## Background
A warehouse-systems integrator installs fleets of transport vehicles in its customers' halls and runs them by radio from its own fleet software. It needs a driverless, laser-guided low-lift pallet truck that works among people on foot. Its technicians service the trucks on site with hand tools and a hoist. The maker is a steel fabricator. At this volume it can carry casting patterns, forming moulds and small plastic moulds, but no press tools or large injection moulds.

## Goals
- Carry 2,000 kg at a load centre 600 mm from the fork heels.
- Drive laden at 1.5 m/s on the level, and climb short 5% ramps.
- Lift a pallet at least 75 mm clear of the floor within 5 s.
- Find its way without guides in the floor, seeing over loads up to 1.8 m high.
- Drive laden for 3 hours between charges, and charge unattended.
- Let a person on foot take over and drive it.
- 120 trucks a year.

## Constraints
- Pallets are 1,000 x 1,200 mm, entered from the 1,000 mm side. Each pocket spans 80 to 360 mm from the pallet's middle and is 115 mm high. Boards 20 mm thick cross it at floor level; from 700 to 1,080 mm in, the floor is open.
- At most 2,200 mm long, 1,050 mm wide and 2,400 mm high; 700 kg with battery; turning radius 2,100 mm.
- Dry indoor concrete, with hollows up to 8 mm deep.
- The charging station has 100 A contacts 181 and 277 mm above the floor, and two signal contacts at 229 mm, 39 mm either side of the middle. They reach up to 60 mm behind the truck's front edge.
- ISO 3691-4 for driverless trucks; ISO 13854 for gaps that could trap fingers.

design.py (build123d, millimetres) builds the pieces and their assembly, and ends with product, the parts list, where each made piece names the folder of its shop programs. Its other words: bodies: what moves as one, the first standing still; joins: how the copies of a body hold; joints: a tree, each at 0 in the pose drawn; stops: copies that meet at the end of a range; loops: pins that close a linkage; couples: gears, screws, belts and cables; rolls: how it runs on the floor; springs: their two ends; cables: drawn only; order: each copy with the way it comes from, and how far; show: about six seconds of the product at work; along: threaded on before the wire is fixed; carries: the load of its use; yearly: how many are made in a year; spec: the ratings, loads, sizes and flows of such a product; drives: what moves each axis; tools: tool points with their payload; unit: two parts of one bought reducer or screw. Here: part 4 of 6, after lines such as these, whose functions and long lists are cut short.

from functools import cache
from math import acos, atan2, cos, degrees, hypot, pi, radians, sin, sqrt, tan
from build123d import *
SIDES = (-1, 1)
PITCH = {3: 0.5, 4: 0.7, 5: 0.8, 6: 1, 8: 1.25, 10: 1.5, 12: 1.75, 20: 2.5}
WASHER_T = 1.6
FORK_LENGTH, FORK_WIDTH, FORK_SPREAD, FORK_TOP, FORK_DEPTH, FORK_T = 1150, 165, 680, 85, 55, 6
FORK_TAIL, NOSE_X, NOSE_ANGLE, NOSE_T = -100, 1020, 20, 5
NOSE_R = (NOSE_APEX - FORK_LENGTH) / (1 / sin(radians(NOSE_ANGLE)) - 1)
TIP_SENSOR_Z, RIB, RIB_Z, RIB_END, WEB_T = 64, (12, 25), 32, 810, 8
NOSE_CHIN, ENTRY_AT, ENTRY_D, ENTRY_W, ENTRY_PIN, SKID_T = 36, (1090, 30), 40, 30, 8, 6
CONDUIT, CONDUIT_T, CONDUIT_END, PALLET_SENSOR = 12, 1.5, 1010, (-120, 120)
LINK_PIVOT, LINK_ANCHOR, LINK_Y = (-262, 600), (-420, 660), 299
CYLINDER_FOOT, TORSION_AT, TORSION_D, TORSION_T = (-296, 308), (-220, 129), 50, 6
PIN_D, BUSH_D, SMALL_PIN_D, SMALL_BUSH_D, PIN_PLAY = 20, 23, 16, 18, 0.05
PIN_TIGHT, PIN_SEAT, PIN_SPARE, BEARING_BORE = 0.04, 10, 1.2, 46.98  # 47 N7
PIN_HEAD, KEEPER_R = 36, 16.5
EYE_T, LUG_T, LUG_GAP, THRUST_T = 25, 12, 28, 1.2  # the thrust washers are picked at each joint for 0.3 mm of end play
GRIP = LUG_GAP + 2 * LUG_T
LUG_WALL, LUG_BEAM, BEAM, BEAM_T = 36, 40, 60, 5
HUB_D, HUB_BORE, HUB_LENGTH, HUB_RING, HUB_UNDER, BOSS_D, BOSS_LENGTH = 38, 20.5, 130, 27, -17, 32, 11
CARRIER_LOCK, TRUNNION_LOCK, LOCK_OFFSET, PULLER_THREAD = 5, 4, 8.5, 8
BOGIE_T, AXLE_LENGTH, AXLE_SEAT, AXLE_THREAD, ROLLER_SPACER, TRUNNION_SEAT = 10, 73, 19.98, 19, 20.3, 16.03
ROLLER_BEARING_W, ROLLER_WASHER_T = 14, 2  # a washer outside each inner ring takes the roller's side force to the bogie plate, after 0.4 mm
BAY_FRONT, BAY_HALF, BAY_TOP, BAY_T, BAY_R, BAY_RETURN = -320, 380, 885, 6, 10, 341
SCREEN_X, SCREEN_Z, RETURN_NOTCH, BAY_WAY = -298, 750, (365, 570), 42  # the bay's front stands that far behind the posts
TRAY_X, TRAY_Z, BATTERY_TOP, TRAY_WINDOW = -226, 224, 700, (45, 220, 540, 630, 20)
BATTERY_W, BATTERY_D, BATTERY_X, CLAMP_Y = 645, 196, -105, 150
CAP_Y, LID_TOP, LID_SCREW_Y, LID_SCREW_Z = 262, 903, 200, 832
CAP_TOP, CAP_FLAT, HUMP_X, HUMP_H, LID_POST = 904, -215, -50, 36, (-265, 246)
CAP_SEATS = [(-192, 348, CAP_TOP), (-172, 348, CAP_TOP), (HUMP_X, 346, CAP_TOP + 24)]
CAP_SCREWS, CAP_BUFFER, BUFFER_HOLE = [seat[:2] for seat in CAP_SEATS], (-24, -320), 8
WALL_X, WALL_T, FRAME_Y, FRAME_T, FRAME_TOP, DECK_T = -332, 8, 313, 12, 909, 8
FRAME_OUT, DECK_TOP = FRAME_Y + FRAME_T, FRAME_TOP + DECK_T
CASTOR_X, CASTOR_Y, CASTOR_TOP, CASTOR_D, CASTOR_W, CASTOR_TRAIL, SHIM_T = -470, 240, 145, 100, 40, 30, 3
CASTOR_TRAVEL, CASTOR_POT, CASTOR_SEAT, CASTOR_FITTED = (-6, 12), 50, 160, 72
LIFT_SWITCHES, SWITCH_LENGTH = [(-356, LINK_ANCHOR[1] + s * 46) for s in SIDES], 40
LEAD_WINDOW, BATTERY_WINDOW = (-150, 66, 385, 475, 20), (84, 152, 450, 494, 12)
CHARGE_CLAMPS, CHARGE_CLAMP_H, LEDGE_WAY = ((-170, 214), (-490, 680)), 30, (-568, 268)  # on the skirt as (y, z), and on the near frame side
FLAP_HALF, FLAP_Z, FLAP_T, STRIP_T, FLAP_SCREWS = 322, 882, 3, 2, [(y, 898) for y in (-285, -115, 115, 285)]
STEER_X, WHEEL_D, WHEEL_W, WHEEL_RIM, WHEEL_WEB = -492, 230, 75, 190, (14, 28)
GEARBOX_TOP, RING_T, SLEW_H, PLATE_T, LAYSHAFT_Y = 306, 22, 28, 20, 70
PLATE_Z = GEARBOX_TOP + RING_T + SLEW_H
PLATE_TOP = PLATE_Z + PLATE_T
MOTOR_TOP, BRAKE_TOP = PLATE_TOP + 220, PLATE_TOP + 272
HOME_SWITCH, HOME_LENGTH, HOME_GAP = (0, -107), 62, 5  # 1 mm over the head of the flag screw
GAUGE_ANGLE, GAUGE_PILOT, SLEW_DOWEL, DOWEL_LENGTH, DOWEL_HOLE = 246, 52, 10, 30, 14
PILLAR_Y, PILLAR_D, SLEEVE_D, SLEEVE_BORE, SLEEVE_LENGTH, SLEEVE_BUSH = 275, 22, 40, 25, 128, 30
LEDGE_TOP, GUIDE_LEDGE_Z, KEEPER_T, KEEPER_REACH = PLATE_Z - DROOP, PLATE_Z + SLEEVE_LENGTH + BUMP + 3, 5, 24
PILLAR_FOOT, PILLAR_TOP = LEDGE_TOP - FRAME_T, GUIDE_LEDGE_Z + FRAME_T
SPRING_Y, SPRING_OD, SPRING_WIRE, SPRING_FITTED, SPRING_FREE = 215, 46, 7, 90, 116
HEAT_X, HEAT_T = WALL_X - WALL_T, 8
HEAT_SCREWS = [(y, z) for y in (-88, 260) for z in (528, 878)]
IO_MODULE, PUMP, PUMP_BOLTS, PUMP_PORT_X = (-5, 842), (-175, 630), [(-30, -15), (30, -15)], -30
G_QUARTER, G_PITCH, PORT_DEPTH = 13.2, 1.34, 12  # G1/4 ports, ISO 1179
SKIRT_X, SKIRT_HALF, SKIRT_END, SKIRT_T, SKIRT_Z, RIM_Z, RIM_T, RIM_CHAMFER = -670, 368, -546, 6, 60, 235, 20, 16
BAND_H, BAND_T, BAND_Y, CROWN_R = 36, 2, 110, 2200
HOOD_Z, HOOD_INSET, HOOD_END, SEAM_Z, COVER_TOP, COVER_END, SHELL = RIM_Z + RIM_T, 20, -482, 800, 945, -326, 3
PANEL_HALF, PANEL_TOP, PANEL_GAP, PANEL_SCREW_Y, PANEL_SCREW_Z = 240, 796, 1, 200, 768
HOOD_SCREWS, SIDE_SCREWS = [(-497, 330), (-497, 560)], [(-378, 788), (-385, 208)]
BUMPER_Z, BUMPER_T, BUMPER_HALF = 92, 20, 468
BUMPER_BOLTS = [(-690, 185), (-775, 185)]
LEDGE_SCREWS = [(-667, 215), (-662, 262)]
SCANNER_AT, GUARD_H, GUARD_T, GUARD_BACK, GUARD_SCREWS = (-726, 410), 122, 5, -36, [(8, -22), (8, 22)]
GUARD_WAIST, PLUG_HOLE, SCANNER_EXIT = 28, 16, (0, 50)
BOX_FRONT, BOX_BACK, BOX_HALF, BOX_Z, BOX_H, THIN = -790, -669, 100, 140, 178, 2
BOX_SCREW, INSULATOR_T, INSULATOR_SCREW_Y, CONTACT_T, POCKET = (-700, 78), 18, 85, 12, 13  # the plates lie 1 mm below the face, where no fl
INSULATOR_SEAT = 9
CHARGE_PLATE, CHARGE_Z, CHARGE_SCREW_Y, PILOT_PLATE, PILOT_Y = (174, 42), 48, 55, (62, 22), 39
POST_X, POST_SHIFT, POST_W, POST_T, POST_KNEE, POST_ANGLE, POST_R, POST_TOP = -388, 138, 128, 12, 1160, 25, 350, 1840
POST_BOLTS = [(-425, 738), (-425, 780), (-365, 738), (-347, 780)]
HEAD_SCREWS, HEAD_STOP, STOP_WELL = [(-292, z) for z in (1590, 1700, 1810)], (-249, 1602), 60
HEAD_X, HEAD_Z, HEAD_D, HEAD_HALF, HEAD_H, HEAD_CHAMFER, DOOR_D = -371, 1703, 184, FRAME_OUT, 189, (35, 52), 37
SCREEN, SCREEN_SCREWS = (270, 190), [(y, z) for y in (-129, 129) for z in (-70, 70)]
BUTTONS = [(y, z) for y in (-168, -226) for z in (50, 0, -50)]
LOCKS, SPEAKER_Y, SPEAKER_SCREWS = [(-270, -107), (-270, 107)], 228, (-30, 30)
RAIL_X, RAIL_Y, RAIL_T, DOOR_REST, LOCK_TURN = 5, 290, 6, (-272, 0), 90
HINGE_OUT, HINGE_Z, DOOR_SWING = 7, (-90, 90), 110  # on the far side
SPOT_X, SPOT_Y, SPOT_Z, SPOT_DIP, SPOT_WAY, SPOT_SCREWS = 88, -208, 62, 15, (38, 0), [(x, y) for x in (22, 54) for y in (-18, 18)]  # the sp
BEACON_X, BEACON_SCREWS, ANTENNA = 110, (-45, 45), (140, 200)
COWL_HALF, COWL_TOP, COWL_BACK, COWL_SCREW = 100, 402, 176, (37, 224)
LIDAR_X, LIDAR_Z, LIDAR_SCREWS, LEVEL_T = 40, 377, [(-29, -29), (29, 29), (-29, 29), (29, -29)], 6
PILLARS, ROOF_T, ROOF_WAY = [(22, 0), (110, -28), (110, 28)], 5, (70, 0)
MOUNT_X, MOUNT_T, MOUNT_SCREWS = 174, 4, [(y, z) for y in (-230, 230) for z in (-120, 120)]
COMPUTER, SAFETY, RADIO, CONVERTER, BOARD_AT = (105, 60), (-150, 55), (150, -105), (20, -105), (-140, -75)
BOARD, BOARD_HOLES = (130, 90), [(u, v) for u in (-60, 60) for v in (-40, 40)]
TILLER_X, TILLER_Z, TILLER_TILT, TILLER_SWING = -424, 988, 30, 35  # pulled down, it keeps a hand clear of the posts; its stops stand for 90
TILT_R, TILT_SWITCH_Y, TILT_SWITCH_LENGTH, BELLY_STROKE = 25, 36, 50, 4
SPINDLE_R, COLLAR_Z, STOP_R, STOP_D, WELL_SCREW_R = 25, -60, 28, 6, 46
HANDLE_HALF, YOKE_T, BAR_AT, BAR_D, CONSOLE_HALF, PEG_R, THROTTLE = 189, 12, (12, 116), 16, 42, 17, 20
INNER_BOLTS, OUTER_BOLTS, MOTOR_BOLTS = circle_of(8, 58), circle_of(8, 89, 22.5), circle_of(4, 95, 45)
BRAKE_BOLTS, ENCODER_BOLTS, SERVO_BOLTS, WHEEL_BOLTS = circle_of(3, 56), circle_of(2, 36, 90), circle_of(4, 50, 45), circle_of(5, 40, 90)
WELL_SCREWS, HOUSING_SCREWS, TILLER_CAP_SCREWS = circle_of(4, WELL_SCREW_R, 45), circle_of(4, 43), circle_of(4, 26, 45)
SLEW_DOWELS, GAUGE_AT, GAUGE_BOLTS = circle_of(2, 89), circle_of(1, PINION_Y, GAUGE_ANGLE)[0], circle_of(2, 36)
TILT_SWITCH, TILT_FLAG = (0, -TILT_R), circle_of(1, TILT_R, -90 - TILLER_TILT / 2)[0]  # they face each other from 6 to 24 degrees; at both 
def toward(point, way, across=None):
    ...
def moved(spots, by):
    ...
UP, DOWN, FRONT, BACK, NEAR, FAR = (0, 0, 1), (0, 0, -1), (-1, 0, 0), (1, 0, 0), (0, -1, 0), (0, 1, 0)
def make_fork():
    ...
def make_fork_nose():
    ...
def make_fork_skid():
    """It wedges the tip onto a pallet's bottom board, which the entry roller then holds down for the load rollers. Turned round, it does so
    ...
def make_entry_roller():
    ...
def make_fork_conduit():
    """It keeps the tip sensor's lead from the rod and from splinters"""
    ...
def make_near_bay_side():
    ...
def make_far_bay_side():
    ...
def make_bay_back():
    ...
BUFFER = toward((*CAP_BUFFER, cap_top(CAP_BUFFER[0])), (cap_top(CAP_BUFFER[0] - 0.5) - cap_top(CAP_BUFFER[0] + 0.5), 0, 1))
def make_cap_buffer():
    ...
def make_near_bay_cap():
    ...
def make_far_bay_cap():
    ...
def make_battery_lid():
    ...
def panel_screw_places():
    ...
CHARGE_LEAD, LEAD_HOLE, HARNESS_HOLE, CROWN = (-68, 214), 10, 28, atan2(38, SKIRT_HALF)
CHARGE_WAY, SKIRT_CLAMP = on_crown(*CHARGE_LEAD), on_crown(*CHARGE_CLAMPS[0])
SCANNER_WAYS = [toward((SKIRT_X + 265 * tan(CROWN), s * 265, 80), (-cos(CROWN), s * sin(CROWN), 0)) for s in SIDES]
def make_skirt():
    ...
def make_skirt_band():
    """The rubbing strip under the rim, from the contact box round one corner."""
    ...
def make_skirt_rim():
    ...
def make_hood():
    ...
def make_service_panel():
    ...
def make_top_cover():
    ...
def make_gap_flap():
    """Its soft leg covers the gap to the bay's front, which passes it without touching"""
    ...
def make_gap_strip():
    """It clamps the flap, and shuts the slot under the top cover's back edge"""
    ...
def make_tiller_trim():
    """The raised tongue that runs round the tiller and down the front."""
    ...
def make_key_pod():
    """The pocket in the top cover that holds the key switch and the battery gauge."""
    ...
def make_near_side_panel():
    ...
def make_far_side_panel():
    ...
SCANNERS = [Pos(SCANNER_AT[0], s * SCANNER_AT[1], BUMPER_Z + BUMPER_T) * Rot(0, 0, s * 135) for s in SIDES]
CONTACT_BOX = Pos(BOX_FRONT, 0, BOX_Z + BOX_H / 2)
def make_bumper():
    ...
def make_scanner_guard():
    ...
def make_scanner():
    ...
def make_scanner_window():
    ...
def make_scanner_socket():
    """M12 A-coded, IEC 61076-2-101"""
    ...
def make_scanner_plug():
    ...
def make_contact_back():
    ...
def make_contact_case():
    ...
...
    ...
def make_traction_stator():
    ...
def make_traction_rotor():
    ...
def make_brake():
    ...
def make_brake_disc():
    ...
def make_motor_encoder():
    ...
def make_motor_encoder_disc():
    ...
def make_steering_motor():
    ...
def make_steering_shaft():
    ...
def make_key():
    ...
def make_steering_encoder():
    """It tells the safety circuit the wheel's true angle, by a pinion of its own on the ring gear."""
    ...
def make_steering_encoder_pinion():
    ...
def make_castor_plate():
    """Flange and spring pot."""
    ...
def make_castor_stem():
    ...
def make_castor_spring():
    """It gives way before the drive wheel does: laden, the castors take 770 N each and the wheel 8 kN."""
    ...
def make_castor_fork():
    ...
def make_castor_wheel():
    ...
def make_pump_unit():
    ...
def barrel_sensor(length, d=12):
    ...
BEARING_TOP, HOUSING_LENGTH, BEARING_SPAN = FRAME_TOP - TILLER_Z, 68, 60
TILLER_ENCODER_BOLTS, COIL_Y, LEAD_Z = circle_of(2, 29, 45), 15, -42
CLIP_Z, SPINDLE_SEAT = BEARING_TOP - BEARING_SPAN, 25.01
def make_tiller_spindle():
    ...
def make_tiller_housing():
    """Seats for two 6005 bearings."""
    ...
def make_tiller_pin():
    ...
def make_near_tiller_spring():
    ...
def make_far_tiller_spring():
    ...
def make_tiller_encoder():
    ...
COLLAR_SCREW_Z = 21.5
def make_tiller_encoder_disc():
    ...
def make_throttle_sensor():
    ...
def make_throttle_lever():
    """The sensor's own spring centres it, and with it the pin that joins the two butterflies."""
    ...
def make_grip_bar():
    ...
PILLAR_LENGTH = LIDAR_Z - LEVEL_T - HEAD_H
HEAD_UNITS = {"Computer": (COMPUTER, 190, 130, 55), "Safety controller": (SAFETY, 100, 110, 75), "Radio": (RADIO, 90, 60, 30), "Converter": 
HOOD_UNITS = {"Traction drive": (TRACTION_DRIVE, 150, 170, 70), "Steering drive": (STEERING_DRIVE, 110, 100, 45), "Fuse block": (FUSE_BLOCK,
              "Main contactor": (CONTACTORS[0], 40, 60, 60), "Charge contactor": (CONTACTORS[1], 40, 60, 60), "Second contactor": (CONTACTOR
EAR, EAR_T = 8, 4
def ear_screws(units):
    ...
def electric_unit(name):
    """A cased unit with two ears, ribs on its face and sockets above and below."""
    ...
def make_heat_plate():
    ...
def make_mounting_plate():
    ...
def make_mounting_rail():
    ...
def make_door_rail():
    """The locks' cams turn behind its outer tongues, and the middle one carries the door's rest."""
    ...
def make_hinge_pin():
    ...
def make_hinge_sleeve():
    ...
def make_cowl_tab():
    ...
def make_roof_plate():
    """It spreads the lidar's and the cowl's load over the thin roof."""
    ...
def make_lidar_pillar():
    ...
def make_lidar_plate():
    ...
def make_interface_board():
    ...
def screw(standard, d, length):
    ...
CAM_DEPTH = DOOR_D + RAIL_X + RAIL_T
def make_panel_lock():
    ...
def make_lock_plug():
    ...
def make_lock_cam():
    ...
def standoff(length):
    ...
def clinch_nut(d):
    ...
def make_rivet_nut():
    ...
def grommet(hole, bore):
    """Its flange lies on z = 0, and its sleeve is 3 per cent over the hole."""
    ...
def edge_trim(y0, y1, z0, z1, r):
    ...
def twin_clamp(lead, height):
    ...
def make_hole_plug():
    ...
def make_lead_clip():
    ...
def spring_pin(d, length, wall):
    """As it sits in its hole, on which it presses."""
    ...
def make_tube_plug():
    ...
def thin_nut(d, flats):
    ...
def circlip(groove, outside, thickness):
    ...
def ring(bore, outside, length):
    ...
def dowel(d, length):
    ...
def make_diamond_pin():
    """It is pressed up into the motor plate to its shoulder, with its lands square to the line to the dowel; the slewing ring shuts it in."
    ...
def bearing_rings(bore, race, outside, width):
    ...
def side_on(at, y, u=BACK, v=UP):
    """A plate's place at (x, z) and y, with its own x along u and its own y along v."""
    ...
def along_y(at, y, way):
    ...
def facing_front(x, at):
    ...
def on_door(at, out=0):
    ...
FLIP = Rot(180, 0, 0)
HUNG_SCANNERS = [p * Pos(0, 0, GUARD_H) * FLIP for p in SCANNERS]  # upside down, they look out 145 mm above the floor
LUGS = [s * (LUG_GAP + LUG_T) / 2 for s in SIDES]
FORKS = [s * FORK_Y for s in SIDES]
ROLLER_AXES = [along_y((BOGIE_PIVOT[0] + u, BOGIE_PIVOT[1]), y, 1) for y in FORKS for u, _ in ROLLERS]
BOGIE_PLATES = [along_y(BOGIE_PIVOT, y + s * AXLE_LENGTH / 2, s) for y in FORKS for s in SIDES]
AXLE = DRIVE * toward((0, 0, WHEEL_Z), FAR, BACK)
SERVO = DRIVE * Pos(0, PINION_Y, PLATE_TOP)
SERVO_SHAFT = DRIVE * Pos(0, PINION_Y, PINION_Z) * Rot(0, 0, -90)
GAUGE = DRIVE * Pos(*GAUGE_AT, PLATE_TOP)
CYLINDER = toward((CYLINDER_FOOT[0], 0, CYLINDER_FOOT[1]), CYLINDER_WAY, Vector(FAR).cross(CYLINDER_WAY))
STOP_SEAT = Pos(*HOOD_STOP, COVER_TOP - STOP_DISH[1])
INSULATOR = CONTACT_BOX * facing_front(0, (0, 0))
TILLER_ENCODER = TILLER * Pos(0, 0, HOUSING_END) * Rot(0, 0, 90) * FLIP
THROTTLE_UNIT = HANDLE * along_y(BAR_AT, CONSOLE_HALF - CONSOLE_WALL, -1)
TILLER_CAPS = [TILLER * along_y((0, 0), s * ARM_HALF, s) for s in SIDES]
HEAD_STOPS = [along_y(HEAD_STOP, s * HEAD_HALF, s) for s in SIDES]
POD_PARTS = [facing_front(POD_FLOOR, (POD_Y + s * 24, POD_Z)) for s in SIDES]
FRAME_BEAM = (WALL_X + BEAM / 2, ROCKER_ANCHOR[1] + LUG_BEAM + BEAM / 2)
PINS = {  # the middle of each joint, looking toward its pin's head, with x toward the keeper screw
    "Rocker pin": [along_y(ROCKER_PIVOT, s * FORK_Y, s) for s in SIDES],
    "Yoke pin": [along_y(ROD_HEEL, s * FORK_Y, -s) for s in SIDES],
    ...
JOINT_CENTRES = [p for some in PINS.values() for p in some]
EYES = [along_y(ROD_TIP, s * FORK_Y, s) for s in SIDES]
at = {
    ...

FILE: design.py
    "Roller bearing": [p * Rot(90 - 90 * s, 0, 0) * Pos(0, 0, ROLLER_SPACER) for p in ROLLER_AXES for s in SIDES],
    "Roller washer": [p * Rot(90 - 90 * s, 0, 0) * Pos(0, 0, ROLLER_SPACER + ROLLER_BEARING_W) for p in ROLLER_AXES for s in SIDES],
    "Pivot pin": [p * Pos(0, 0, GRIP / 2) for p in JOINT_CENTRES],
    "Pivot clip": [p * Pos(0, 0, -GRIP / 2 - PIN_SPARE - 0.05) for p in JOINT_CENTRES],
    "Pivot bush": [p for name, some in PINS.items() if name != "Cylinder pin" for p in some],
    "Eye pin": [p * Pos(0, 0, GRIP / 2) for p in EYES],
    "Eye clip": [p * Pos(0, 0, -GRIP / 2 - PIN_SPARE - 0.05) for p in EYES],
    "Tip sensor": [toward((FORK_LENGTH - 0.5, y, TIP_SENSOR_Z), FRONT) for y in FORKS],
    "Frame side": [side_on((0, 0), s * (FRAME_Y + FRAME_T / 2)) for s in SIDES],
    "Castor deck": [Pos(0, 0, CASTOR_DECK - FRAME_T / 2) * turn for turn in (FLIP, Location())],
    "Bumper arm": [Pos(0, 0, BUMPER_Z - FRAME_T / 2) * turn for turn in (FLIP, Location())],
    "Contact bracket": [Pos(0, 0, BOX_Z - FRAME_T / 2) * turn for turn in (FLIP, Location())],
    "Skirt band": [Pos(0, 0, RIM_Z - BAND_H / 2) * turn for turn in (FLIP, Location())],
    "Ledge spacer": [Pos(x, s * y, BUMPER_Z + BUMPER_T) for s in SIDES for x, y in LEDGE_SCREWS],
    "Link lug": [side_on(LINK_ANCHOR, s * (LINK_Y + LUGS[0])) for s in SIDES],
    "Spring ledge": [Pos(0, 0, LEDGE_TOP - FRAME_T / 2) * turn for turn in (FLIP, Location())],
    "Guide ledge": [Pos(0, 0, GUIDE_LEDGE_Z + FRAME_T / 2) * turn for turn in (FLIP, Location())],
    "Guide sleeve": [DRIVE * Pos(0, s * PILLAR_Y, PLATE_Z + SLEEVE_LENGTH / 2) for s in SIDES],
    "Guide bush": [DRIVE * toward((0, s * PILLAR_Y, PLATE_Z + (SLEEVE_LENGTH + end * (SLEEVE_LENGTH - SLEEVE_BUSH)) / 2), (0, 0, end)) for s in SIDES for end in SIDES],
    "Guide pillar": [DRIVE * Pos(0, s * PILLAR_Y, PILLAR_FOOT) for s in SIDES],
    "Pillar keeper": [DRIVE * Pos(0, s * PILLAR_Y, PILLAR_TOP + KEEPER_T / 2) for s in SIDES],
    "Spring guide": [DRIVE * Pos(0, s * SPRING_Y, LEDGE_TOP) for s in SIDES],
    "Preload spring": [DRIVE * Pos(0, s * SPRING_Y, PLATE_TOP) for s in SIDES],
    "Castor": [Pos(CASTOR_X, s * CASTOR_Y) for s in SIDES],
    "Castor shim": [Pos(CASTOR_X, s * CASTOR_Y, CASTOR_TOP + SHIM_T / 2) for s in SIDES],
    "Castor spring": [Pos(CASTOR_X, s * CASTOR_Y, CASTOR_SEAT) for s in SIDES],
    "Castor wheel": [along_y((CASTOR_X + CASTOR_TRAIL, CASTOR_D / 2), s * CASTOR_Y, 1) for s in SIDES],
    "Home switch": [DRIVE * Pos(*HOME_SWITCH, RING_TOP + HOME_GAP)],
    "Lift switch": [along_y(spot, LUG_GAP / 2 - LINK_Y, 1) for spot in LIFT_SWITCHES],
    "Sensor nut": [*[toward((FORK_LENGTH - NOSE_R + sqrt((NOSE_R - NOSE_T) ** 2 - 9 ** 2), y, TIP_SENSOR_Z), FRONT, UP) for y in FORKS],
                   DRIVE * Pos(*HOME_SWITCH, PLATE_TOP), *[along_y(spot, GRIP / 2 - LINK_Y, 1) for spot in LIFT_SWITCHES], toward((-BAY_T, *PALLET_SENSOR), FRONT)],
    "Tiller bearing": [TILLER * Pos(0, 0, BEARING_TOP - 12), TILLER * Pos(0, 0, CLIP_Z)],
    "Tiller bush": [TILLER * along_y((0, 0), y, 1) for y in (0, -EYE_T - 0.2, EYE_T + 0.2)],
    "Tiller cap": TILLER_CAPS,
    "Tilt switch": [TILLER * along_y(TILT_SWITCH, TILT_SWITCH_Y, -1)],
    "Tilt switch nut": [TILLER * along_y(TILT_SWITCH, EYE_T / 2, 1)],
    "Butterfly": [HANDLE * Pos(BAR_AT[0], s * (CONSOLE_HALF + 13.3), BAR_AT[1]) for s in SIDES],
    "Grip": [HANDLE * along_y(BAR_AT, s * (CONSOLE_HALF + 27), s) for s in SIDES],
    "Scanner": HUNG_SCANNERS,
    "Charge plate": [INSULATOR * Pos(0, s * CHARGE_Z, INSULATOR_T - POCKET) for s in SIDES],
    "Cable lug": [INSULATOR * p for p in TERMINALS],
    "Pilot plate": [INSULATOR * Pos(s * PILOT_Y, 0, INSULATOR_T - POCKET) for s in SIDES],
    "Post tube": [Pos(0, s * TUBE_Y) for s in SIDES],
    "Hinge pin": [HEAD * Pos(0, HEAD_HALF + HINGE_OUT, z) for z in HINGE_Z],
    "Mounting rail": [HEAD * facing_front((MOUNT_X + HEAD_D - THIN) / 2, (y, 0)) for y, _ in MOUNT_SCREWS[::2]],
    "Cowl tab": [HEAD * side_on(COWL_SCREW, s * (COWL_HALF - THIN - RAIL_T / 2 - 0.1)) for s in SIDES],
    "Cowl cheek": [HEAD * p for p in CHEEKS],
    "Cowl facet": [HEAD * p for p in FACETS],
    "Lidar pillar": [HEAD * Pos(x, y, HEAD_H + PILLAR_LENGTH / 2) for x, y in PILLARS],
    "Beacon": [HEAD * p for p in BEACONS],
    "Button": [on_door(spot) for spot in BUTTONS],
    "Stop ring": HEAD_STOPS,
    "Stop button": [p * Pos(0, 0, 1) for p in HEAD_STOPS],
    "Panel nut": [*[p * Pos(0, 0, -wall) * FLIP for p, wall in (
        *[(on_door(spot), THIN) for spot in BUTTONS], *[(p, THIN) for p in HEAD_STOPS], (HEAD * Pos(*ANTENNA, HEAD_H), THIN), (STOP_SEAT, SHELL), *[(p, SHELL) for p in POD_PARTS],
        *[(on_door(spot), THIN) for spot in LOCKS])]],
    "Long standoff": [*[along_y(spot, s * FRAME_OUT, s) for s in SIDES for spot in SIDE_SCREWS], HEAD * facing_front(RAIL_X, DOOR_REST), *[Pos(HUMP_X, s * CAP_SCREWS[2][1], BAY_TOP) for s in SIDES]],
    "Short standoff": [along_y(spot, s * FRAME_OUT, s) for s in SIDES for spot in HOOD_SCREWS],
    "Board standoff": [HEAD * facing_front(MOUNT_X, spot) for spot in moved(BOARD_HOLES, BOARD_AT)],
    "Panel lock": [on_door(spot) for spot in LOCKS],

    "Clinch nut M6": [*[along_y(spot, s * (HEAD_HALF - THIN), -s) for s in SIDES for spot in HEAD_SCREWS], *[HEAD * SPOT * Pos(*spot, -THIN) * FLIP for spot in SPOT_SCREWS],
                      HEAD * DOOR_EARTH * Pos(0, 0, -THIN) * FLIP, *[Pos(BOX_SCREW[0], s * BOX_SCREW[1], BOX_Z + THIN) for s in SIDES]],
    "Clinch nut M5": [INSULATOR * Pos(s * INSULATOR_SCREW_Y, 0, -THIN) * FLIP for s in SIDES],
    "Rivet nut": panel_screw_places() + [Pos(*spot, BATTERY_TOP) for spot in CLAMP_SCREWS],
    "Grommet": [HEAD * SPOT * Pos(*SPOT_WAY, -THIN) * FLIP],
    "Scanner grommet": [p * facing_front(GUARD_BACK, SCANNER_EXIT) for p in HUNG_SCANNERS],
    "Scanner socket": SCANNER_WAYS,
    "Scanner plug": SCANNER_WAYS,
    "Large grommet": [CHARGE_WAY, facing_front(BOX_BACK - THIN, CHARGE_LEAD), *[Pos(DECK_WAY[0], s * DECK_WAY[1], CASTOR_DECK) for s in SIDES],
                      *[Pos(POST_WAY[0], s * POST_WAY[1], FRAME_TOP) * FLIP for s in SIDES], HEAD * Pos(*ROOF_WAY, HEAD_H), Pos(LEDGE_WAY[0], -LEDGE_WAY[1], LEDGE_TOP)],
    "Tube plug": [along_y(FRAME_BEAM, s * FRAME_Y, s) for s in SIDES],
}
WASHERS = {  # under each screw that bears on plastic
    "Cap screw": [Pos(x, s * y, z + 0.1 * (z > CAP_TOP)) for s in SIDES for x, y, z in CAP_SEATS],  # the sheet is thickest on the hump
    "Cover screw": [Pos(TILLER_X + x, y, DECK_TOP + SHELL) for x, y in WELL_SCREWS],
    "Hood screw": [p * Pos(0, 0, 20.3 + SHELL) for p in at["Short standoff"]],
    "Panel screw": [p * Pos(0, 0, PANEL_GAP + SHELL) for p in at["Rivet nut"][:2]],
    "Side screw": [p * Pos(0, 0, 40 + SHELL) for p in at["Long standoff"][:4]]}
at["Washer"] = [p for some in WASHERS.values() for p in some]


def on_washers(name):
    return [p * Pos(0, 0, WASHER_T) for p in WASHERS[name]]


SCREWS = {  # standard, thread, length and places
    "Axle screw": ("ISO10642", 10, 25, [p * Pos(*spot, BOGIE_T) for p in BOGIE_PLATES for spot in ROLLERS]),
    "End screw": ("ISO10642", 5, 16, [p * FLIP for p in at["End washer"]]),
    "Keeper screw": ("ISO4762", 5, 12, [p * Pos(KEEPER_R, 0, 3) for p in at["Pivot pin"]]),
    "Twin clamp screw": ("ISO4762", 6, 35, [*[p * Pos(0, 0, CLAMP_H) for p in at["Twin clamp"]], *[p * Pos(0, 0, CHARGE_CLAMP_H) for p in at["Charge clamp"]]]),
    "Flap screw": ("ISO7380", 5, 12, [toward((WALL_X + FLAP_T + STRIP_T, *spot), BACK) for spot in FLAP_SCREWS]),
    "Pillar keeper screw": ("ISO4762", 8, 16, [p * Pos(u, 0, KEEPER_T / 2) for p in at["Pillar keeper"] for u in (0, KEEPER_REACH)]),
    "Lead clip screw": ("ISO7380", 5, 8, [p * Pos(CLIP_REACH, 0, 2) for p in at["Lead clip"]]),
    "Clamp screw": ("ISO4762", 6, 20, [Pos(*spot, CLAMP_Z + 8) for spot in CLAMP_SCREWS]),
    "Cap screw": ("ISO7380", 6, 12, on_washers("Cap screw")),
    "Lid screw": ("ISO7380", 6, 8, [*[toward((THIN, s * LID_SCREW_Y, LID_SCREW_Z), BACK) for s in SIDES], *[Pos(LID_POST[0], s * LID_POST[1], LID_TOP) for s in SIDES]]),
    "Castor bolt": ("ISO4017", 10, 25, [Pos(x, s * y, CASTOR_TOP - 10) * FLIP for s in SIDES for x, y in CASTOR_BOLTS]),
    "Guide bolt": ("ISO4762", 12, 140, [p * Pos(0, 0, SPRING_FITTED + 8) for p in at["Preload spring"]]),
    "Inner ring screw": ("ISO4762", 8, 50, [DRIVE * Pos(*spot, RING_TOP + 16) for spot in INNER_BOLTS]),
    "Flag screw": ("ISO4762", 4, 8, [DRIVE * Pos(*HOME_MARK, RING_TOP)]),
    "Outer ring screw": ("ISO4762", 8, 35, [DRIVE * Pos(*spot, PLATE_TOP) for spot in OUTER_BOLTS]),
    "Wheel bolt": ("ISO4017", 10, 30, [AXLE * Pos(*spot, WHEEL_WEB[0]) * FLIP for spot in WHEEL_BOLTS]),
    "Motor screw": ("ISO4762", 8, 30, [DRIVE * Pos(*spot, PLATE_TOP + 12) for spot in MOTOR_BOLTS]),
    "Brake screw": ("ISO4762", 6, 65, [DRIVE * Pos(*spot, BRAKE_TOP) for spot in BRAKE_BOLTS]),
    "Encoder screw": ("ISO4762", 4, 10, [*[DRIVE * Pos(*spot, BRAKE_TOP + 3) for spot in ENCODER_BOLTS], *[TILLER_ENCODER * Pos(*spot, 3) for spot in TILLER_ENCODER_BOLTS], *[GAUGE * Pos(*spot, 3) for spot in GAUGE_BOLTS]]),
    "Collar screw": ("ISO4026", 3, 5, [TILLER_ENCODER * toward((0, -12, COLLAR_SCREW_Z), NEAR)]),
    "Servo screw": ("ISO4762", 6, 25, [SERVO * Pos(*spot, 10) for spot in SERVO_BOLTS]),
    "Pump screw": ("ISO4762", 8, 20, [toward((WALL_X, *spot), BACK) for spot in moved(PUMP_BOLTS, PUMP)]),
    "Heat plate screw": ("ISO4762", 6, 16, [facing_front(HEAT_X - HEAT_T, spot) for spot in HEAT_SCREWS]),
    "Drive screw": ("ISO4762", 6, 10, [facing_front(HEAT_X - HEAT_T - EAR_T, spot) for spot in ear_screws(HOOD_UNITS)]),
    "Housing screw": ("ISO10642", 6, 20, [Pos(TILLER_X + x, y, DECK_TOP) for x, y in HOUSING_SCREWS]),
    "Cover screw": ("ISO7380", 6, 12, on_washers("Cover screw")),
    "Tiller cap screw": ("ISO7380", 4, 12, [p * Pos(*spot, 5) for p in TILLER_CAPS for spot in TILLER_CAP_SCREWS]),
    "Neck screw": ("ISO10642", 6, 25, [HANDLE * p for p in NECK_HEADS]),
    "Hand guard screw": ("ISO7380", 5, 40, [HANDLE * facing_front(-12 - GUARD_DEPTH, (s * GUARD_SCREW_Y, YOKE_T / 2)) for s in SIDES]),
    "Console screw": ("TAPPING", 3.5, 13, [HANDLE * along_y(spot, -3, -1) for spot in CONSOLE_SCREWS]),
    "Bar screw": ("ISO10642", 6, 25, [HANDLE * p for p in BAR_HEADS]),
    "Hood screw": ("ISO7380", 6, 12, on_washers("Hood screw")),
    "Panel screw": ("ISO7380", 6, 16, on_washers("Panel screw")),
    "Side screw": ("ISO7380", 6, 12, on_washers("Side screw")),
    "Bumper bolt": ("ISO4017", 10, 22, [toward((x, s * y, BUMPER_Z - FRAME_T), DOWN) for s in SIDES for x, y in BUMPER_BOLTS]),
    "Ledge screw": ("ISO4762", 8, 45, [Pos(x, s * y, BOX_Z) for s in SIDES for x, y in LEDGE_SCREWS]),
    "Guard screw": ("ISO4762", 5, 25, [p * Pos(*spot, -BUMPER_T) * FLIP for p in SCANNERS for spot in GUARD_SCREWS]),
    "Scanner screw": ("ISO7380", 5, 12, [p * facing_front(GUARD_BACK, (s * 22, 50)) for p in HUNG_SCANNERS for s in SIDES]),
    "Box screw": ("ISO4762", 6, 20, [toward((BOX_SCREW[0], s * BOX_SCREW[1], BOX_Z - FRAME_T), DOWN) for s in SIDES]),
    "Contact screw": ("ISO4762", 5, 12, [INSULATOR * Pos(*spot) * FLIP for spot in CONTACT_SCREWS]),
    "Terminal screw": ("ISO4762", 6, 8, [p * Pos(0, 0, -2) * FLIP for p in at["Cable lug"]]),
    "Insulator screw": ("ISO4762", 5, 16, [INSULATOR * Pos(s * INSULATOR_SCREW_Y, 0, INSULATOR_SEAT) for s in SIDES]),
    "Post bolt": ("ISO4017", 12, 25, [along_y(spot, s * (FRAME_OUT + POST_T), s) for s in SIDES for spot in POST_BOLTS]),
    "Head screw": ("ISO7380", 6, 20, [along_y(spot, s * (FRAME_OUT + POST_T), s) for s in SIDES for spot in HEAD_SCREWS]),
    "Mounting screw": ("ISO4762", 6, 10, [HEAD * facing_front(MOUNT_X - MOUNT_T, spot) for spot in MOUNT_SCREWS]),
    "Unit screw": ("ISO4762", 4, 8, [HEAD * facing_front(MOUNT_X - MOUNT_T - EAR_T, spot) for spot in ear_screws(HEAD_UNITS)]),
    "Board screw": ("ISO7045", 3, 6, [p * Pos(0, 0, 11.6) for p in at["Board standoff"]]),
    "Pillar screw": ("ISO4762", 6, 20, [HEAD * Pos(*spot, HEAD_H - THIN - ROOF_T) * FLIP for spot in PILLARS]),
    "Lidar plate screw": ("ISO10642", 6, 20, [HEAD * Pos(*spot, LIDAR_Z) for spot in PILLARS]),
    "Lidar screw": ("ISO4762", 4, 14, [HEAD * Pos(LIDAR_X + x, y, LIDAR_Z + 8) for x, y in LIDAR_SCREWS]),
    "Cowl screw": ("ISO7380", 5, 8, [HEAD * along_y(COWL_SCREW, s * COWL_HALF, s) for s in SIDES]),
    "Camera screw": ("ISO7380", 4, 8, [HEAD * p * Pos(0, 0, THIN) for p in CAMERA_SIDES]),
    "Cam screw": ("ISO7380", 5, 8, [on_door(spot, -CAM_DEPTH - 3) * FLIP for spot in LOCKS]),
    "Tilt flag": ("ISO4026", 8, 16, [TILLER * along_y(TILT_FLAG, TILT_SWITCH_Y + 17, 1)]),
    "Spot foot screw": ("ISO7380", 6, 12, [HEAD * SPOT * Pos(*spot, 3) for spot in SPOT_SCREWS]),
    "Spot screw": ("ISO7380", 5, 10, [HEAD * SPOT * SPOT_LAMP * Pos(s * 20, 0, -3) * FLIP for s in SIDES]),
    "Beacon screw": ("ISO7380", 4, 8, [p * Pos(u, 0, -THIN) * FLIP for p in at["Beacon"] for u in BEACON_SCREWS]),
    "Door screw": ("ISO7380", 4, 8, [on_door(spot, -THIN) * FLIP for spot in SCREEN_SCREWS + [(SPEAKER_Y + u, 0) for u in SPEAKER_SCREWS]]),
    "Earth screw": ("ISO7380", 6, 10, [HEAD * DOOR_EARTH]),
}
at.update({name: row[3] for name, row in SCREWS.items()})
at.update({name: at[like] for name, like in {
    "Fork nose": "Fork", "Eye bush": "Rod eye", "Roller tyre": "Roller core", "Roller axle": "Roller core", "Roller bearing inner": "Roller bearing",
    "Hinge sleeve": "Hinge pin", "Lock plug": "Panel lock", "Lock cam": "Panel lock", "Castor stem": "Castor", "Castor fork": "Castor", "Tiller bearing inner": "Tiller bearing", "Scanner guard": "Scanner", "Scanner window": "Scanner"}.items()})


def copies(name, piece):
    return [place * piece for place in at[name]]


def screws(name):
    return copies(name, screw(*SCREWS[name][:3]))


def unit(name):
    spot = {**HEAD_UNITS, **HOOD_UNITS}[name][0]
    return (HEAD * facing_front(MOUNT_X - MOUNT_T, spot) if name in HEAD_UNITS else facing_front(HEAT_X - HEAT_T, spot)) * electric_unit(name)


if __name__ == "__main__":
    bush = turned(sleeve(BUSH_D, PIN_D, EYE_T, 0.4))
    roller_inner, roller_outer = bearing_rings(20, 28.6, 47, ROLLER_BEARING_W)
    tiller_inner, tiller_outer = bearing_rings(25, 32, 47, 12)
    assembly = Compound(children=[
        make_back_wall(),  # Back wall-1
        *copies("Frame side", make_frame_side()),  # Frame side
        *copies("Castor deck", make_castor_deck()),  # Castor deck
        Pos(TILLER_X, 0, FRAME_TOP) * make_upper_deck(),  # Upper deck-1
        Pos(FRAME_BEAM[0], 0, FRAME_BEAM[1]) * make_frame_beam(),  # Frame beam-1
        *copies("Tube plug", make_tube_plug()),  # Tube plug
        *copies("Pivot lug", make_pivot_lug()),  # Pivot lug
        *copies("Link lug", make_link_lug()),  # Link lug
        *copies("Spring ledge", make_spring_ledge()),  # Spring ledge
        *copies("Guide ledge", make_guide_ledge()),  # Guide ledge
        make_skirt(),  # Skirt-1
        make_skirt_rim(),  # Skirt rim-1
        *copies("Skirt band", make_skirt_band()),  # Skirt band
        *copies("Bumper arm", make_bumper_arm()),  # Bumper arm
        *copies("Contact bracket", make_contact_bracket()),  # Contact bracket
        *copies("Castor shim", make_castor_shim()),  # Castor shim
        *copies("Castor", make_castor_plate()),  # Castor
        *copies("Castor stem", make_castor_stem()),  # Castor stem
        *copies("Castor spring", make_castor_spring()),  # Castor spring
        *copies("Castor fork", make_castor_fork()),  # Castor fork
        *copies("Castor wheel", make_castor_wheel()),  # Castor wheel
        DRIVE * Pos(0, 0, PLATE_Z + PLATE_T / 2) * make_motor_plate(),  # Motor plate-1
        *copies("Guide sleeve", make_guide_sleeve()),  # Guide sleeve
        *copies("Guide bush", turned(sleeve(SLEEVE_BORE, PILLAR_D, SLEEVE_BUSH, 0.4))),  # Guide bush
        *copies("Guide pillar", make_guide_pillar()),  # Guide pillar
        *copies("Pillar keeper", make_pillar_keeper()),  # Pillar keeper
        *copies("Spring guide", make_spring_guide()),  # Spring guide
        *copies("Preload spring", make_preload_spring()),  # Preload spring
        DRIVE * make_gearbox(),  # Gearbox-1
        DRIVE * make_gearbox_input(),  # Gearbox input-1
        DRIVE * Pos(0, LAYSHAFT_Y) * make_gearbox_layshaft(),  # Gearbox layshaft-1
        AXLE * make_gearbox_output(),  # Gearbox output-1
        AXLE * make_wheel_centre(),  # Wheel centre-1
        AXLE * make_drive_tyre(),  # Drive tyre-1
        DRIVE * Pos(0, 0, GEARBOX_TOP) * make_ring_gear(),  # Ring gear-1
        DRIVE * Pos(0, 0, RING_TOP) * make_slew_inner(),  # Slewing ring inner-1
        DRIVE * Pos(0, 0, RING_TOP) * make_slew_outer(),  # Slewing ring outer-1
        DRIVE * Pos(0, 0, PLATE_TOP) * make_traction_stator(),  # Traction stator-1
        DRIVE * make_traction_rotor(),  # Traction rotor-1
        DRIVE * Pos(0, 0, MOTOR_TOP) * make_brake(),  # Brake-1
        DRIVE * Pos(0, 0, MOTOR_TOP) * make_brake_disc(),  # Brake disc-1
        DRIVE * Pos(0, 0, BRAKE_TOP) * make_motor_encoder(),  # Motor encoder-1
        DRIVE * Pos(0, 0, BRAKE_TOP) * make_motor_encoder_disc(),  # Motor encoder disc-1
        SERVO * make_steering_motor(),  # Steering motor-1
        SERVO * Rot(0, 0, -90) * make_steering_shaft(),  # Steering shaft-1
        SERVO_SHAFT * Pos(5 + KEY_W / 2, 0, KEY_Z) * make_key(),  # Pinion key-1
        SERVO_SHAFT * make_steering_pinion(),  # Steering pinion-1
        *copies("End washer", make_end_washer()),  # End washer
        *copies("Slewing dowel", dowel(SLEW_DOWEL, DOWEL_LENGTH)),  # Slewing dowel
        *copies("Diamond pin", make_diamond_pin()),  # Diamond pin
        GAUGE * make_steering_encoder(),  # Steering encoder-1
        GAUGE * Rot(0, 0, GAUGE_ANGLE - 180) * make_steering_encoder_pinion(),  # Steering encoder pinion-1
        *copies("Home switch", barrel_sensor(HOME_LENGTH)),  # Home switch
        *copies("Lift switch", barrel_sensor(SWITCH_LENGTH)),  # Lift switch
        *copies("Sensor nut", thin_nut(12, 18)),  # Sensor nut
        Pos(WALL_FRONT, *PUMP) * make_pump_unit(),  # Pump unit-1
        toward((HEAT_X - HEAT_T / 2, 0, 0), BACK, FAR) * make_heat_plate(),  # Heat plate-1
        unit("Traction drive"),  # Traction drive-1
        unit("Steering drive"),  # Steering drive-1
        unit("Fuse block"),  # Fuse block-1
        unit("Main contactor"),  # Main contactor-1
        unit("Second contactor"),  # Second contactor-1
        unit("Charge contactor"),  # Charge contactor-1
        unit("Sensor module"),  # Sensor module-1

        *copies("Fork", make_fork()),  # Fork
        *copies("Fork nose", make_fork_nose()),  # Fork nose
        *copies("Fork boss", make_fork_boss()),  # Fork boss
        *copies("Fork rib", make_fork_rib()),  # Fork rib
        *copies("Heel web", make_heel_web()),  # Heel web
        *copies("Heel tie", make_heel_tie()),  # Heel tie
        *copies("Fork skid", make_fork_skid()),  # Fork skid
        *copies("Entry roller", make_entry_roller()),  # Entry roller
        *copies("Entry pin", spring_pin(ENTRY_PIN, 45, 1.5)),  # Entry pin
        *copies("Fork conduit", make_fork_conduit()),  # Fork conduit
        make_bay_back(),  # Bay back-1
        toward((SCREEN_X + BAY_T / 2, 0, 0), BACK, FAR) * make_bay_front(),  # Bay front-1
        make_near_bay_side(),  # Near bay side-1
        make_far_bay_side(),  # Far bay side-1
        make_battery_tray(),  # Battery tray-1
        Pos(TRAY_X - BEAM / 2, 0, BATTERY_TOP - BEAM / 2) * make_bay_beam(),  # Bay beam-1
        *copies("Heel cheek", make_heel_cheek()),  # Heel cheek
        *copies("Cap shelf", make_cap_shelf()),  # Cap shelf
        Pos(BATTERY_X, 0, TRAY_Z + BAY_T) * make_battery(),  # Battery-1
        *copies("Battery clamp", make_battery_clamp()),  # Battery clamp
        *copies("Clamp pad", make_clamp_pad()),  # Clamp pad
        *copies("Battery stop", make_battery_stop()),  # Battery stop
        make_near_bay_cap(),  # Near bay cap-1
        make_far_bay_cap(),  # Far bay cap-1
        BUFFER * make_cap_buffer(),  # Cap buffer-1
        make_battery_lid(),  # Battery lid-1
        *copies("Tip sensor", barrel_sensor(SWITCH_LENGTH)),  # Tip sensor
        *copies("Pallet sensor", barrel_sensor(SWITCH_LENGTH)),  # Pallet sensor
        *copies("Rocker", make_rocker()),  # Rocker
        Pos(TORSION_AT[0], 0, TORSION_AT[1]) * make_torsion_tube(),  # Torsion tube-1
        *copies("Upper link", make_upper_link()),  # Upper link
        CYLINDER * make_cylinder_barrel(),  # Cylinder barrel-1
        CYLINDER * make_cylinder_rod(),  # Cylinder rod-1
        *copies("Burst valve", make_burst_valve()),  # Burst valve
        *copies("Hose elbow", make_hose_elbow()),  # Hose elbow
        *copies("Hose end", make_hose_end()),  # Hose end
        *copies("Rod yoke", make_rod_yoke()),  # Rod yoke
        *copies("Rod stud", make_rod_stud()),  # Rod stud
        *copies("Left jam nut", thin_nut(20, 30)),  # Left jam nut
        *copies("Jam nut", thin_nut(20, 30)),  # Jam nut
        *copies("Rod nut", make_rod_nut()),  # Rod nut
        *copies("Push rod", make_push_rod()),  # Push rod
        *copies("Rod eye", make_rod_eye()),  # Rod eye
        *copies("Carrier hub", make_carrier_hub()),  # Carrier hub
        *copies("Carrier arm", make_carrier_arm()),  # Carrier arm
        *copies("Carrier crank", make_carrier_crank()),  # Carrier crank
        *copies("Carrier pin", make_carrier_pin()),  # Carrier pin
        *copies("Carrier bush", bush),  # Carrier bush
        *copies("Trunnion", make_trunnion()),  # Trunnion
        *copies("Carrier lock", spring_pin(CARRIER_LOCK, BOSS_D, 1)),  # Carrier lock
        *copies("Trunnion lock", spring_pin(TRUNNION_LOCK, 32, 0.8)),  # Trunnion lock
        *copies("Bogie plate", make_bogie_plate()),  # Bogie plate
        *copies("Bogie bush", turned(sleeve(SMALL_BUSH_D, SMALL_PIN_D, BOGIE_T, 0.3))),  # Bogie bush
        *copies("Roller axle", make_roller_axle()),  # Roller axle
        *copies("Roller core", make_roller_core()),  # Roller core
        *copies("Roller tyre", make_roller_tyre()),  # Roller tyre
        *copies("Roller bearing", roller_outer),  # Roller bearing
        *copies("Roller bearing inner", roller_inner),  # Roller bearing inner
        *copies("Roller washer", ring(20.1, 28, ROLLER_WASHER_T)),  # Roller washer
        *copies("Pivot pin", make_pivot_pin()),  # Pivot pin
        *copies("Pivot clip", circlip(19, 23.2, 1.2)),  # Pivot clip
        *copies("Pivot bush", bush),  # Pivot bush
        *copies("Thrust washer", ring(PIN_D + 0.1, 28, THRUST_T)),  # Thrust washer
        *copies("Eye washer", ring(SMALL_PIN_D + 0.1, 22, THRUST_T)),  # Eye washer
        *copies("Eye pin", make_eye_pin()),  # Eye pin
        *copies("Eye clip", circlip(15.2, 18.6, 1)),  # Eye clip
        *copies("Eye bush", turned(sleeve(SMALL_BUSH_D, SMALL_PIN_D, EYE_T, 0.3))),  # Eye bush

        make_hood(),  # Hood-1
        make_service_panel(),  # Service panel-1
        make_top_cover(),  # Top cover-1
        make_gap_flap(),  # Gap flap-1
        toward((WALL_X + FLAP_T + STRIP_T / 2, 0, 0), BACK, FAR) * make_gap_strip(),  # Gap strip-1
        make_tiller_trim(),  # Tiller trim-1
        make_key_pod(),  # Key pod-1
        POD_PARTS[0] * make_key_switch(),  # Key switch-1
        POD_PARTS[1] * make_button(),  # Battery gauge-1
        STOP_SEAT * make_hood_stop_button(),  # Hood stop button-1
        make_near_side_panel(),  # Near side panel-1
        make_far_side_panel(),  # Far side panel-1
        *copies("Finger guard", make_finger_guard()),  # Finger guard
        make_bumper(),  # Bumper-1
        *copies("Ledge spacer", ring(8.4, 16, BOX_Z - FRAME_T - BUMPER_Z - BUMPER_T)),  # Ledge spacer
        *copies("Scanner guard", make_scanner_guard()),  # Scanner guard
        *copies("Scanner", make_scanner()),  # Scanner
        *copies("Scanner window", make_scanner_window()),  # Scanner window
        *copies("Scanner socket", make_scanner_socket()),  # Scanner socket
        *copies("Scanner plug", make_scanner_plug()),  # Scanner plug
        CONTACT_BOX * make_contact_case(),  # Contact case-1
        CONTACT_BOX * make_contact_back(),  # Contact back-1
        INSULATOR * make_contact_insulator(),  # Contact insulator-1
        *copies("Charge plate", make_charge_plate()),  # Charge plate
        *copies("Cable lug", make_cable_lug()),  # Cable lug
        *copies("Pilot plate", make_pilot_plate()),  # Pilot plate

        TILLER * Pos(0, 0, BEARING_TOP) * make_tiller_housing(),  # Tiller housing-1
        *copies("Tiller bearing", tiller_outer),  # Tiller bearing
        *copies("Tiller bearing inner", tiller_inner),  # Tiller bearing inner
        TILLER * make_tiller_spindle(),  # Tiller spindle-1
        TILLER * Pos(0, 0, CLIP_Z - 0.05) * circlip(23.9, 28.9, 1.2),  # Spindle clip-1
        TILLER * Pos(STOP_R, 0, COLLAR_Z - 16) * dowel(STOP_D + 0.012, 16),  # Stop pin-1
        TILLER_ENCODER * make_tiller_encoder(),  # Tiller encoder-1
        TILLER_ENCODER * make_tiller_encoder_disc(),  # Tiller encoder disc-1
        *copies("Tiller bush", bush),  # Tiller bush
        TILLER * make_near_tiller_spring(),  # Near tiller spring-1
        TILLER * make_far_tiller_spring(),  # Far tiller spring-1
        TILLER * make_tiller_arm(),  # Tiller arm-1
        TILLER * Rot(90, 0, 0) * make_tiller_pin(),  # Tiller pin-1
        *copies("Tiller cap", make_tiller_cap()),  # Tiller cap
        HANDLE * make_tiller_yoke(),  # Tiller yoke-1
        HANDLE * make_yoke_lining(),  # Yoke lining-1
        HANDLE * make_hand_guard(),  # Hand guard-1
        HANDLE * make_near_console(),  # Near console-1
        HANDLE * make_far_console(),  # Far console-1
        HANDLE * along_y(BAR_AT, 0, 1) * make_grip_bar(),  # Grip bar-1
        *copies("Butterfly", make_butterfly()),  # Butterfly
        HANDLE * along_y((BAR_AT[0], BAR_AT[1] - PEG_R), -60, 1) * dowel(4, 120),  # Throttle pin-1
        THROTTLE_UNIT * make_throttle_sensor(),  # Throttle sensor-1

        THROTTLE_UNIT * make_throttle_lever(),  # Throttle lever-1
        *copies("Grip", make_grip()),  # Grip
        HANDLE * BELLY_AT * make_belly_switch(),  # Belly switch-1
        HANDLE * BELLY_AT * make_belly_switch_base(),  # Belly switch base-1
        HANDLE * KEYPAD * make_keypad(),  # Keypad-1
        HANDLE * spring_pin(12, 28, 1),  # Console pin-1
        *copies("Tilt switch", barrel_sensor(TILT_SWITCH_LENGTH, 8)),  # Tilt switch
        *copies("Tilt switch nut", thin_nut(8, 13)),  # Tilt switch nut

        Pos(0, -FRAME_OUT - POST_T / 2) * make_slotted_post(),  # Slotted post-1
        Pos(0, FRAME_OUT + POST_T / 2) * make_plain_post(),  # Plain post-1
        *copies("Post tube", make_post_tube()),  # Post tube
        HEAD * make_head_shell(),  # Head shell-1
        HEAD * Pos(0, 0, HEAD_H - THIN - ROOF_T / 2) * make_roof_plate(),  # Roof plate-1
        HEAD * make_head_floor(),  # Head floor-1
        HEAD * make_head_back(),  # Head back-1
        HEAD * make_head_door(),  # Head door-1
        HEAD * facing_front(RAIL_X + RAIL_T / 2, (0, 0)) * make_door_rail(),  # Door rail-1
        *copies("Hinge pin", make_hinge_pin()),  # Hinge pin
        *copies("Hinge sleeve", make_hinge_sleeve()),  # Hinge sleeve
        *copies("Mounting rail", make_mounting_rail()),  # Mounting rail
        HEAD * toward((MOUNT_X - MOUNT_T / 2, 0, 0), BACK, FAR) * make_mounting_plate(),  # Mounting plate-1
        unit("Computer"),  # Computer-1
        unit("Safety controller"),  # Safety controller-1
        unit("Radio"),  # Radio-1
        unit("Converter"),  # Converter-1
        HEAD * facing_front(MOUNT_X - 10, BOARD_AT) * make_interface_board(),  # Interface board-1
        on_door((0, 0)) * make_screen(),  # Screen-1
        on_door((0, 0)) * make_screen_glass(),  # Screen glass-1
        on_door((SPEAKER_Y, 0)) * make_speaker(),  # Speaker-1
        *copies("Button", make_button()),  # Button
        *copies("Stop ring", make_stop_ring()),  # Stop ring
        *copies("Stop button", make_stop_button()),  # Stop button
        *copies("Beacon", make_beacon()),  # Beacon
        HEAD * Pos(*ANTENNA, HEAD_H) * make_antenna(),  # Antenna-1
        HEAD * SPOT * make_spot_bracket(),  # Spot bracket-1
        HEAD * SPOT * SPOT_LAMP * make_spot_lamp(),  # Spot lamp-1
        *copies("Cowl tab", make_cowl_tab()),  # Cowl tab
        *copies("Lidar pillar", make_lidar_pillar()),  # Lidar pillar
        HEAD * Pos(0, 0, LIDAR_Z) * make_lidar_plate(),  # Lidar plate-1
        HEAD * Pos(LIDAR_X, 0, LIDAR_Z) * make_lidar(),  # Lidar-1
        HEAD * Pos(LIDAR_X, 0, LIDAR_Z) * make_lidar_head(),  # Lidar head-1
        HEAD * make_cowl_shell(),  # Cowl shell-1
        HEAD * make_cowl_front(),  # Cowl front-1
        HEAD * make_cowl_back(),  # Cowl back-1
        *copies("Cowl cheek", make_cowl_cheek()),  # Cowl cheek
        *copies("Cowl facet", make_cowl_facet()),  # Cowl facet
        HEAD * make_camera_visor(),  # Camera visor-1
        HEAD * CAMERA * make_camera(),  # Camera-1

        *copies("Panel nut", make_panel_nut()),  # Panel nut
        *copies("Panel lock", make_panel_lock()),  # Panel lock
        *copies("Lock plug", make_lock_plug()),  # Lock plug
        *copies("Lock cam", make_lock_cam()),  # Lock cam
        *copies("Long standoff", standoff(40)),  # Long standoff
        *copies("Short standoff", standoff(20)),  # Short standoff
        *copies("Cover standoff", standoff(16)),  # Cover standoff
        *copies("Board standoff", ring(3, 4.2, 10)),  # Board standoff
        *copies("Clinch nut M6", clinch_nut(6)),  # Clinch nut M6
        *copies("Clinch nut M5", clinch_nut(5)),  # Clinch nut M5
        *copies("Rivet nut", make_rivet_nut()),  # Rivet nut
        *copies("Grommet", grommet(LEAD_HOLE, 7)),  # Grommet
        *copies("Scanner grommet", grommet(PLUG_HOLE, 7)),  # Scanner grommet
        *copies("Large grommet", grommet(HARNESS_HOLE, 24)),  # Large grommet
        edge_trim(*LEAD_WINDOW),  # Edge trim-1
        edge_trim(*BATTERY_WINDOW),  # Short edge trim-1
        *copies("Hole plug", make_hole_plug()),  # Hole plug
        *copies("Twin clamp", twin_clamp(11, CLAMP_H)),  # Twin clamp
        *copies("Charge clamp", twin_clamp(10, CHARGE_CLAMP_H)),  # Charge clamp
        *copies("Lead clip", make_lead_clip()),  # Lead clip
        *copies("Washer", ring(6.4, 12, WASHER_T)),  # Washer
        *screws("Axle screw"),  # Axle screw
        *screws("End screw"),  # End screw
        *screws("Flap screw"),  # Flap screw
        *screws("Pillar keeper screw"),  # Pillar keeper screw
        *screws("Keeper screw"),  # Keeper screw
        *screws("Twin clamp screw"),  # Twin clamp screw
        *screws("Lead clip screw"),  # Lead clip screw
        *screws("Clamp screw"),  # Clamp screw
        *screws("Cap screw"),  # Cap screw
        *screws("Lid screw"),  # Lid screw
        *screws("Castor bolt"),  # Castor bolt
        *screws("Guide bolt"),  # Guide bolt
        *screws("Inner ring screw"),  # Inner ring screw
        *screws("Flag screw"),  # Flag screw
        *screws("Outer ring screw"),  # Outer ring screw
        *screws("Wheel bolt"),  # Wheel bolt
        *screws("Motor screw"),  # Motor screw
        *screws("Brake screw"),  # Brake screw
        *screws("Encoder screw"),  # Encoder screw
        *screws("Collar screw"),  # Collar screw
        *screws("Servo screw"),  # Servo screw
        *screws("Pump screw"),  # Pump screw
        *screws("Heat plate screw"),  # Heat plate screw
        *screws("Drive screw"),  # Drive screw
        *screws("Housing screw"),  # Housing screw
        *screws("Cover screw"),  # Cover screw
        *screws("Tiller cap screw"),  # Tiller cap screw
        *screws("Neck screw"),  # Neck screw
        *screws("Hand guard screw"),  # Hand guard screw
        *screws("Console screw"),  # Console screw
        *screws("Bar screw"),  # Bar screw
        *screws("Hood screw"),  # Hood screw
        *screws("Panel screw"),  # Panel screw
        *screws("Side screw"),  # Side screw
        *screws("Bumper bolt"),  # Bumper bolt
        *screws("Ledge screw"),  # Ledge screw
        *screws("Guard screw"),  # Guard screw
        *screws("Scanner screw"),  # Scanner screw
        *screws("Box screw"),  # Box screw
        *screws("Contact screw"),  # Contact screw
        *screws("Terminal screw"),  # Terminal screw
        *screws("Insulator screw"),  # Insulator screw
        *screws("Post bolt"),  # Post bolt
        *screws("Head screw"),  # Head screw
        *screws("Mounting screw"),  # Mounting screw
        *screws("Unit screw"),  # Unit screw
        *screws("Board screw"),  # Board screw
        *screws("Pillar screw"),  # Pillar screw
        *screws("Lidar plate screw"),  # Lidar plate screw
        *screws("Lidar screw"),  # Lidar screw
        *screws("Cowl screw"),  # Cowl screw
        *screws("Camera screw"),  # Camera screw
        *screws("Cam screw"),  # Cam screw
        *screws("Tilt flag"),  # Tilt flag
        *screws("Spot foot screw"),  # Spot foot screw
        *screws("Spot screw"),  # Spot screw
        *screws("Beacon screw"),  # Beacon screw
        *screws("Door screw"),  # Door screw
        *screws("Earth screw"),  # Earth screw
    ])


# ---------------------------------------------------------------- the product

ORANGE, DARK, BLACK, ZINC = "#ff5a1e paint", "#3c3d3f paint", "black paint", "zinc steel"
ORANGE_PLASTIC, DARK_PLASTIC, GREY_PLASTIC = "#ff5a1e plastic", "#3c3d3f plastic", "#8a8c8e plastic"
S690, S355, S235, DC01, ALLOY, FREE_CUT, AL = "structural steel S690", "structural steel S355", "mild steel S235", "steel DC01", "alloy steel 42CrMo4", "free-cutting steel 11SMnPb30", "aluminium 6061-T6"

MADE = {
    (S355, ORANGE): ["Back wall", "Frame side", "Castor deck", "Upper deck", "Frame beam", "Pivot lug", "Link lug", "Spring ledge", "Guide ledge", "Skirt", "Skirt rim", "Bumper arm", "Contact bracket",
                     "Fork", "Fork nose", "Fork boss", "Bay back", "Near bay side", "Far bay side", "Battery tray", "Bay beam", "Heel cheek", "Cap shelf", "Battery stop",
                     "Fork rib", "Heel web", "Heel tie", "Fork skid", "Bay front",
                     "Push rod", "Rod eye", "Carrier hub", "Carrier crank", "Bogie plate"],
    (S690, ORANGE): ["Carrier arm"],
    (S355, BLACK): ["Motor plate", "Guide sleeve", "Rocker", "Torsion tube", "Upper link"],
    (S235, ORANGE): ["Fork conduit", "Skirt band"],
    ("cast iron", BLACK): ["Wheel centre"],
    (S355, ZINC): ["Rod yoke"],
    (S355, "blackened steel"): ["Roller core"],
    (S235, ZINC): ["Battery clamp", "Castor shim", "Pillar keeper"],
    (S235, DARK): ["Bumper", "Scanner guard", "Slotted post", "Plain post", "Post tube", "Door rail", "Mounting rail", "Cowl tab", "Roof plate"],
    (S235, BLACK): ["Spot bracket"],
    (DC01, DARK): ["Battery lid", "Gap strip", "Contact case", "Contact back", "Head shell", "Head floor", "Head back", "Head door", "Camera visor", "Cowl shell", "Cowl front", "Cowl back", "Cowl cheek", "Cowl facet"],
    (ALLOY, "blackened steel"): ["Pivot pin", "Eye pin", "Carrier pin", "Trunnion", "Roller axle", "Ring gear", "Steering pinion", "Tiller pin", "Tiller spindle"],
    (FREE_CUT, ZINC): ["Spring guide"],
    ("spring steel", "blackened steel"): ["Preload spring"],
    (AL, "aluminium"): ["Heat plate", "Mounting plate", "Lidar plate", "Lidar pillar", "Tiller housing", "Grip bar"],
    (AL, "#8a8c8e paint"): ["Tiller cap"],
    ("aluminium A356", ORANGE): ["Tiller arm"],
    ("brass C360", "brass"): ["Charge plate", "Pilot plate"],
    ("acetal (POM)", DARK_PLASTIC): ["Contact insulator"],
    ("TPU", "#f5d010 plastic"): ["Roller tyre"],
    ("ABS", DARK_PLASTIC): ["Hood", "Service panel", "Top cover", "Tiller trim", "Near bay cap", "Far bay cap"],
    ("ABS", ORANGE_PLASTIC): ["Near side panel", "Far side panel"],
    ("PC-ABS", "#55575a plastic"): ["Near console", "Far console"],
    ("rubber EPDM", "#55575a rubber"): ["Yoke lining"],
    ("rubber EPDM", "#ff5a1e rubber"): ["Finger guard"],
    ("aluminium 5052-H32", ORANGE): ["Tiller yoke"],
    ("aluminium 6061-T4", "#55575a paint"): ["Hand guard"],
    ("PA12", DARK): ["Key pod"],
    ("PA12", ORANGE): ["Butterfly"],
    ("FR4", "green plastic"): ["Interface board"],
}


def thread(d, start, end, male=False, pitch=None):
    return {"male": male, "d": d, "pitch": pitch or PITCH[d], "from": list(start), "to": list(end)}


def tapped(d, spots, start, end):
    return [thread(d, (*spot, start), (*spot, end)) for spot in spots]


def pipe_thread(start, end, male=False):
    return thread(G_QUARTER, start, end, male, G_PITCH)


def left_hand(row):
    return {**row, "left": True}


def barrel(length):
    return [thread(22, (0, 0, 0), (0, 0, -length), True, 1)]


def bought(name, finish, grams, threads=None, material="steel", **more):
    return {"bought": name, "finish": finish, "material": material, "grams": grams, **({"threads": threads} if threads else {}), **more}
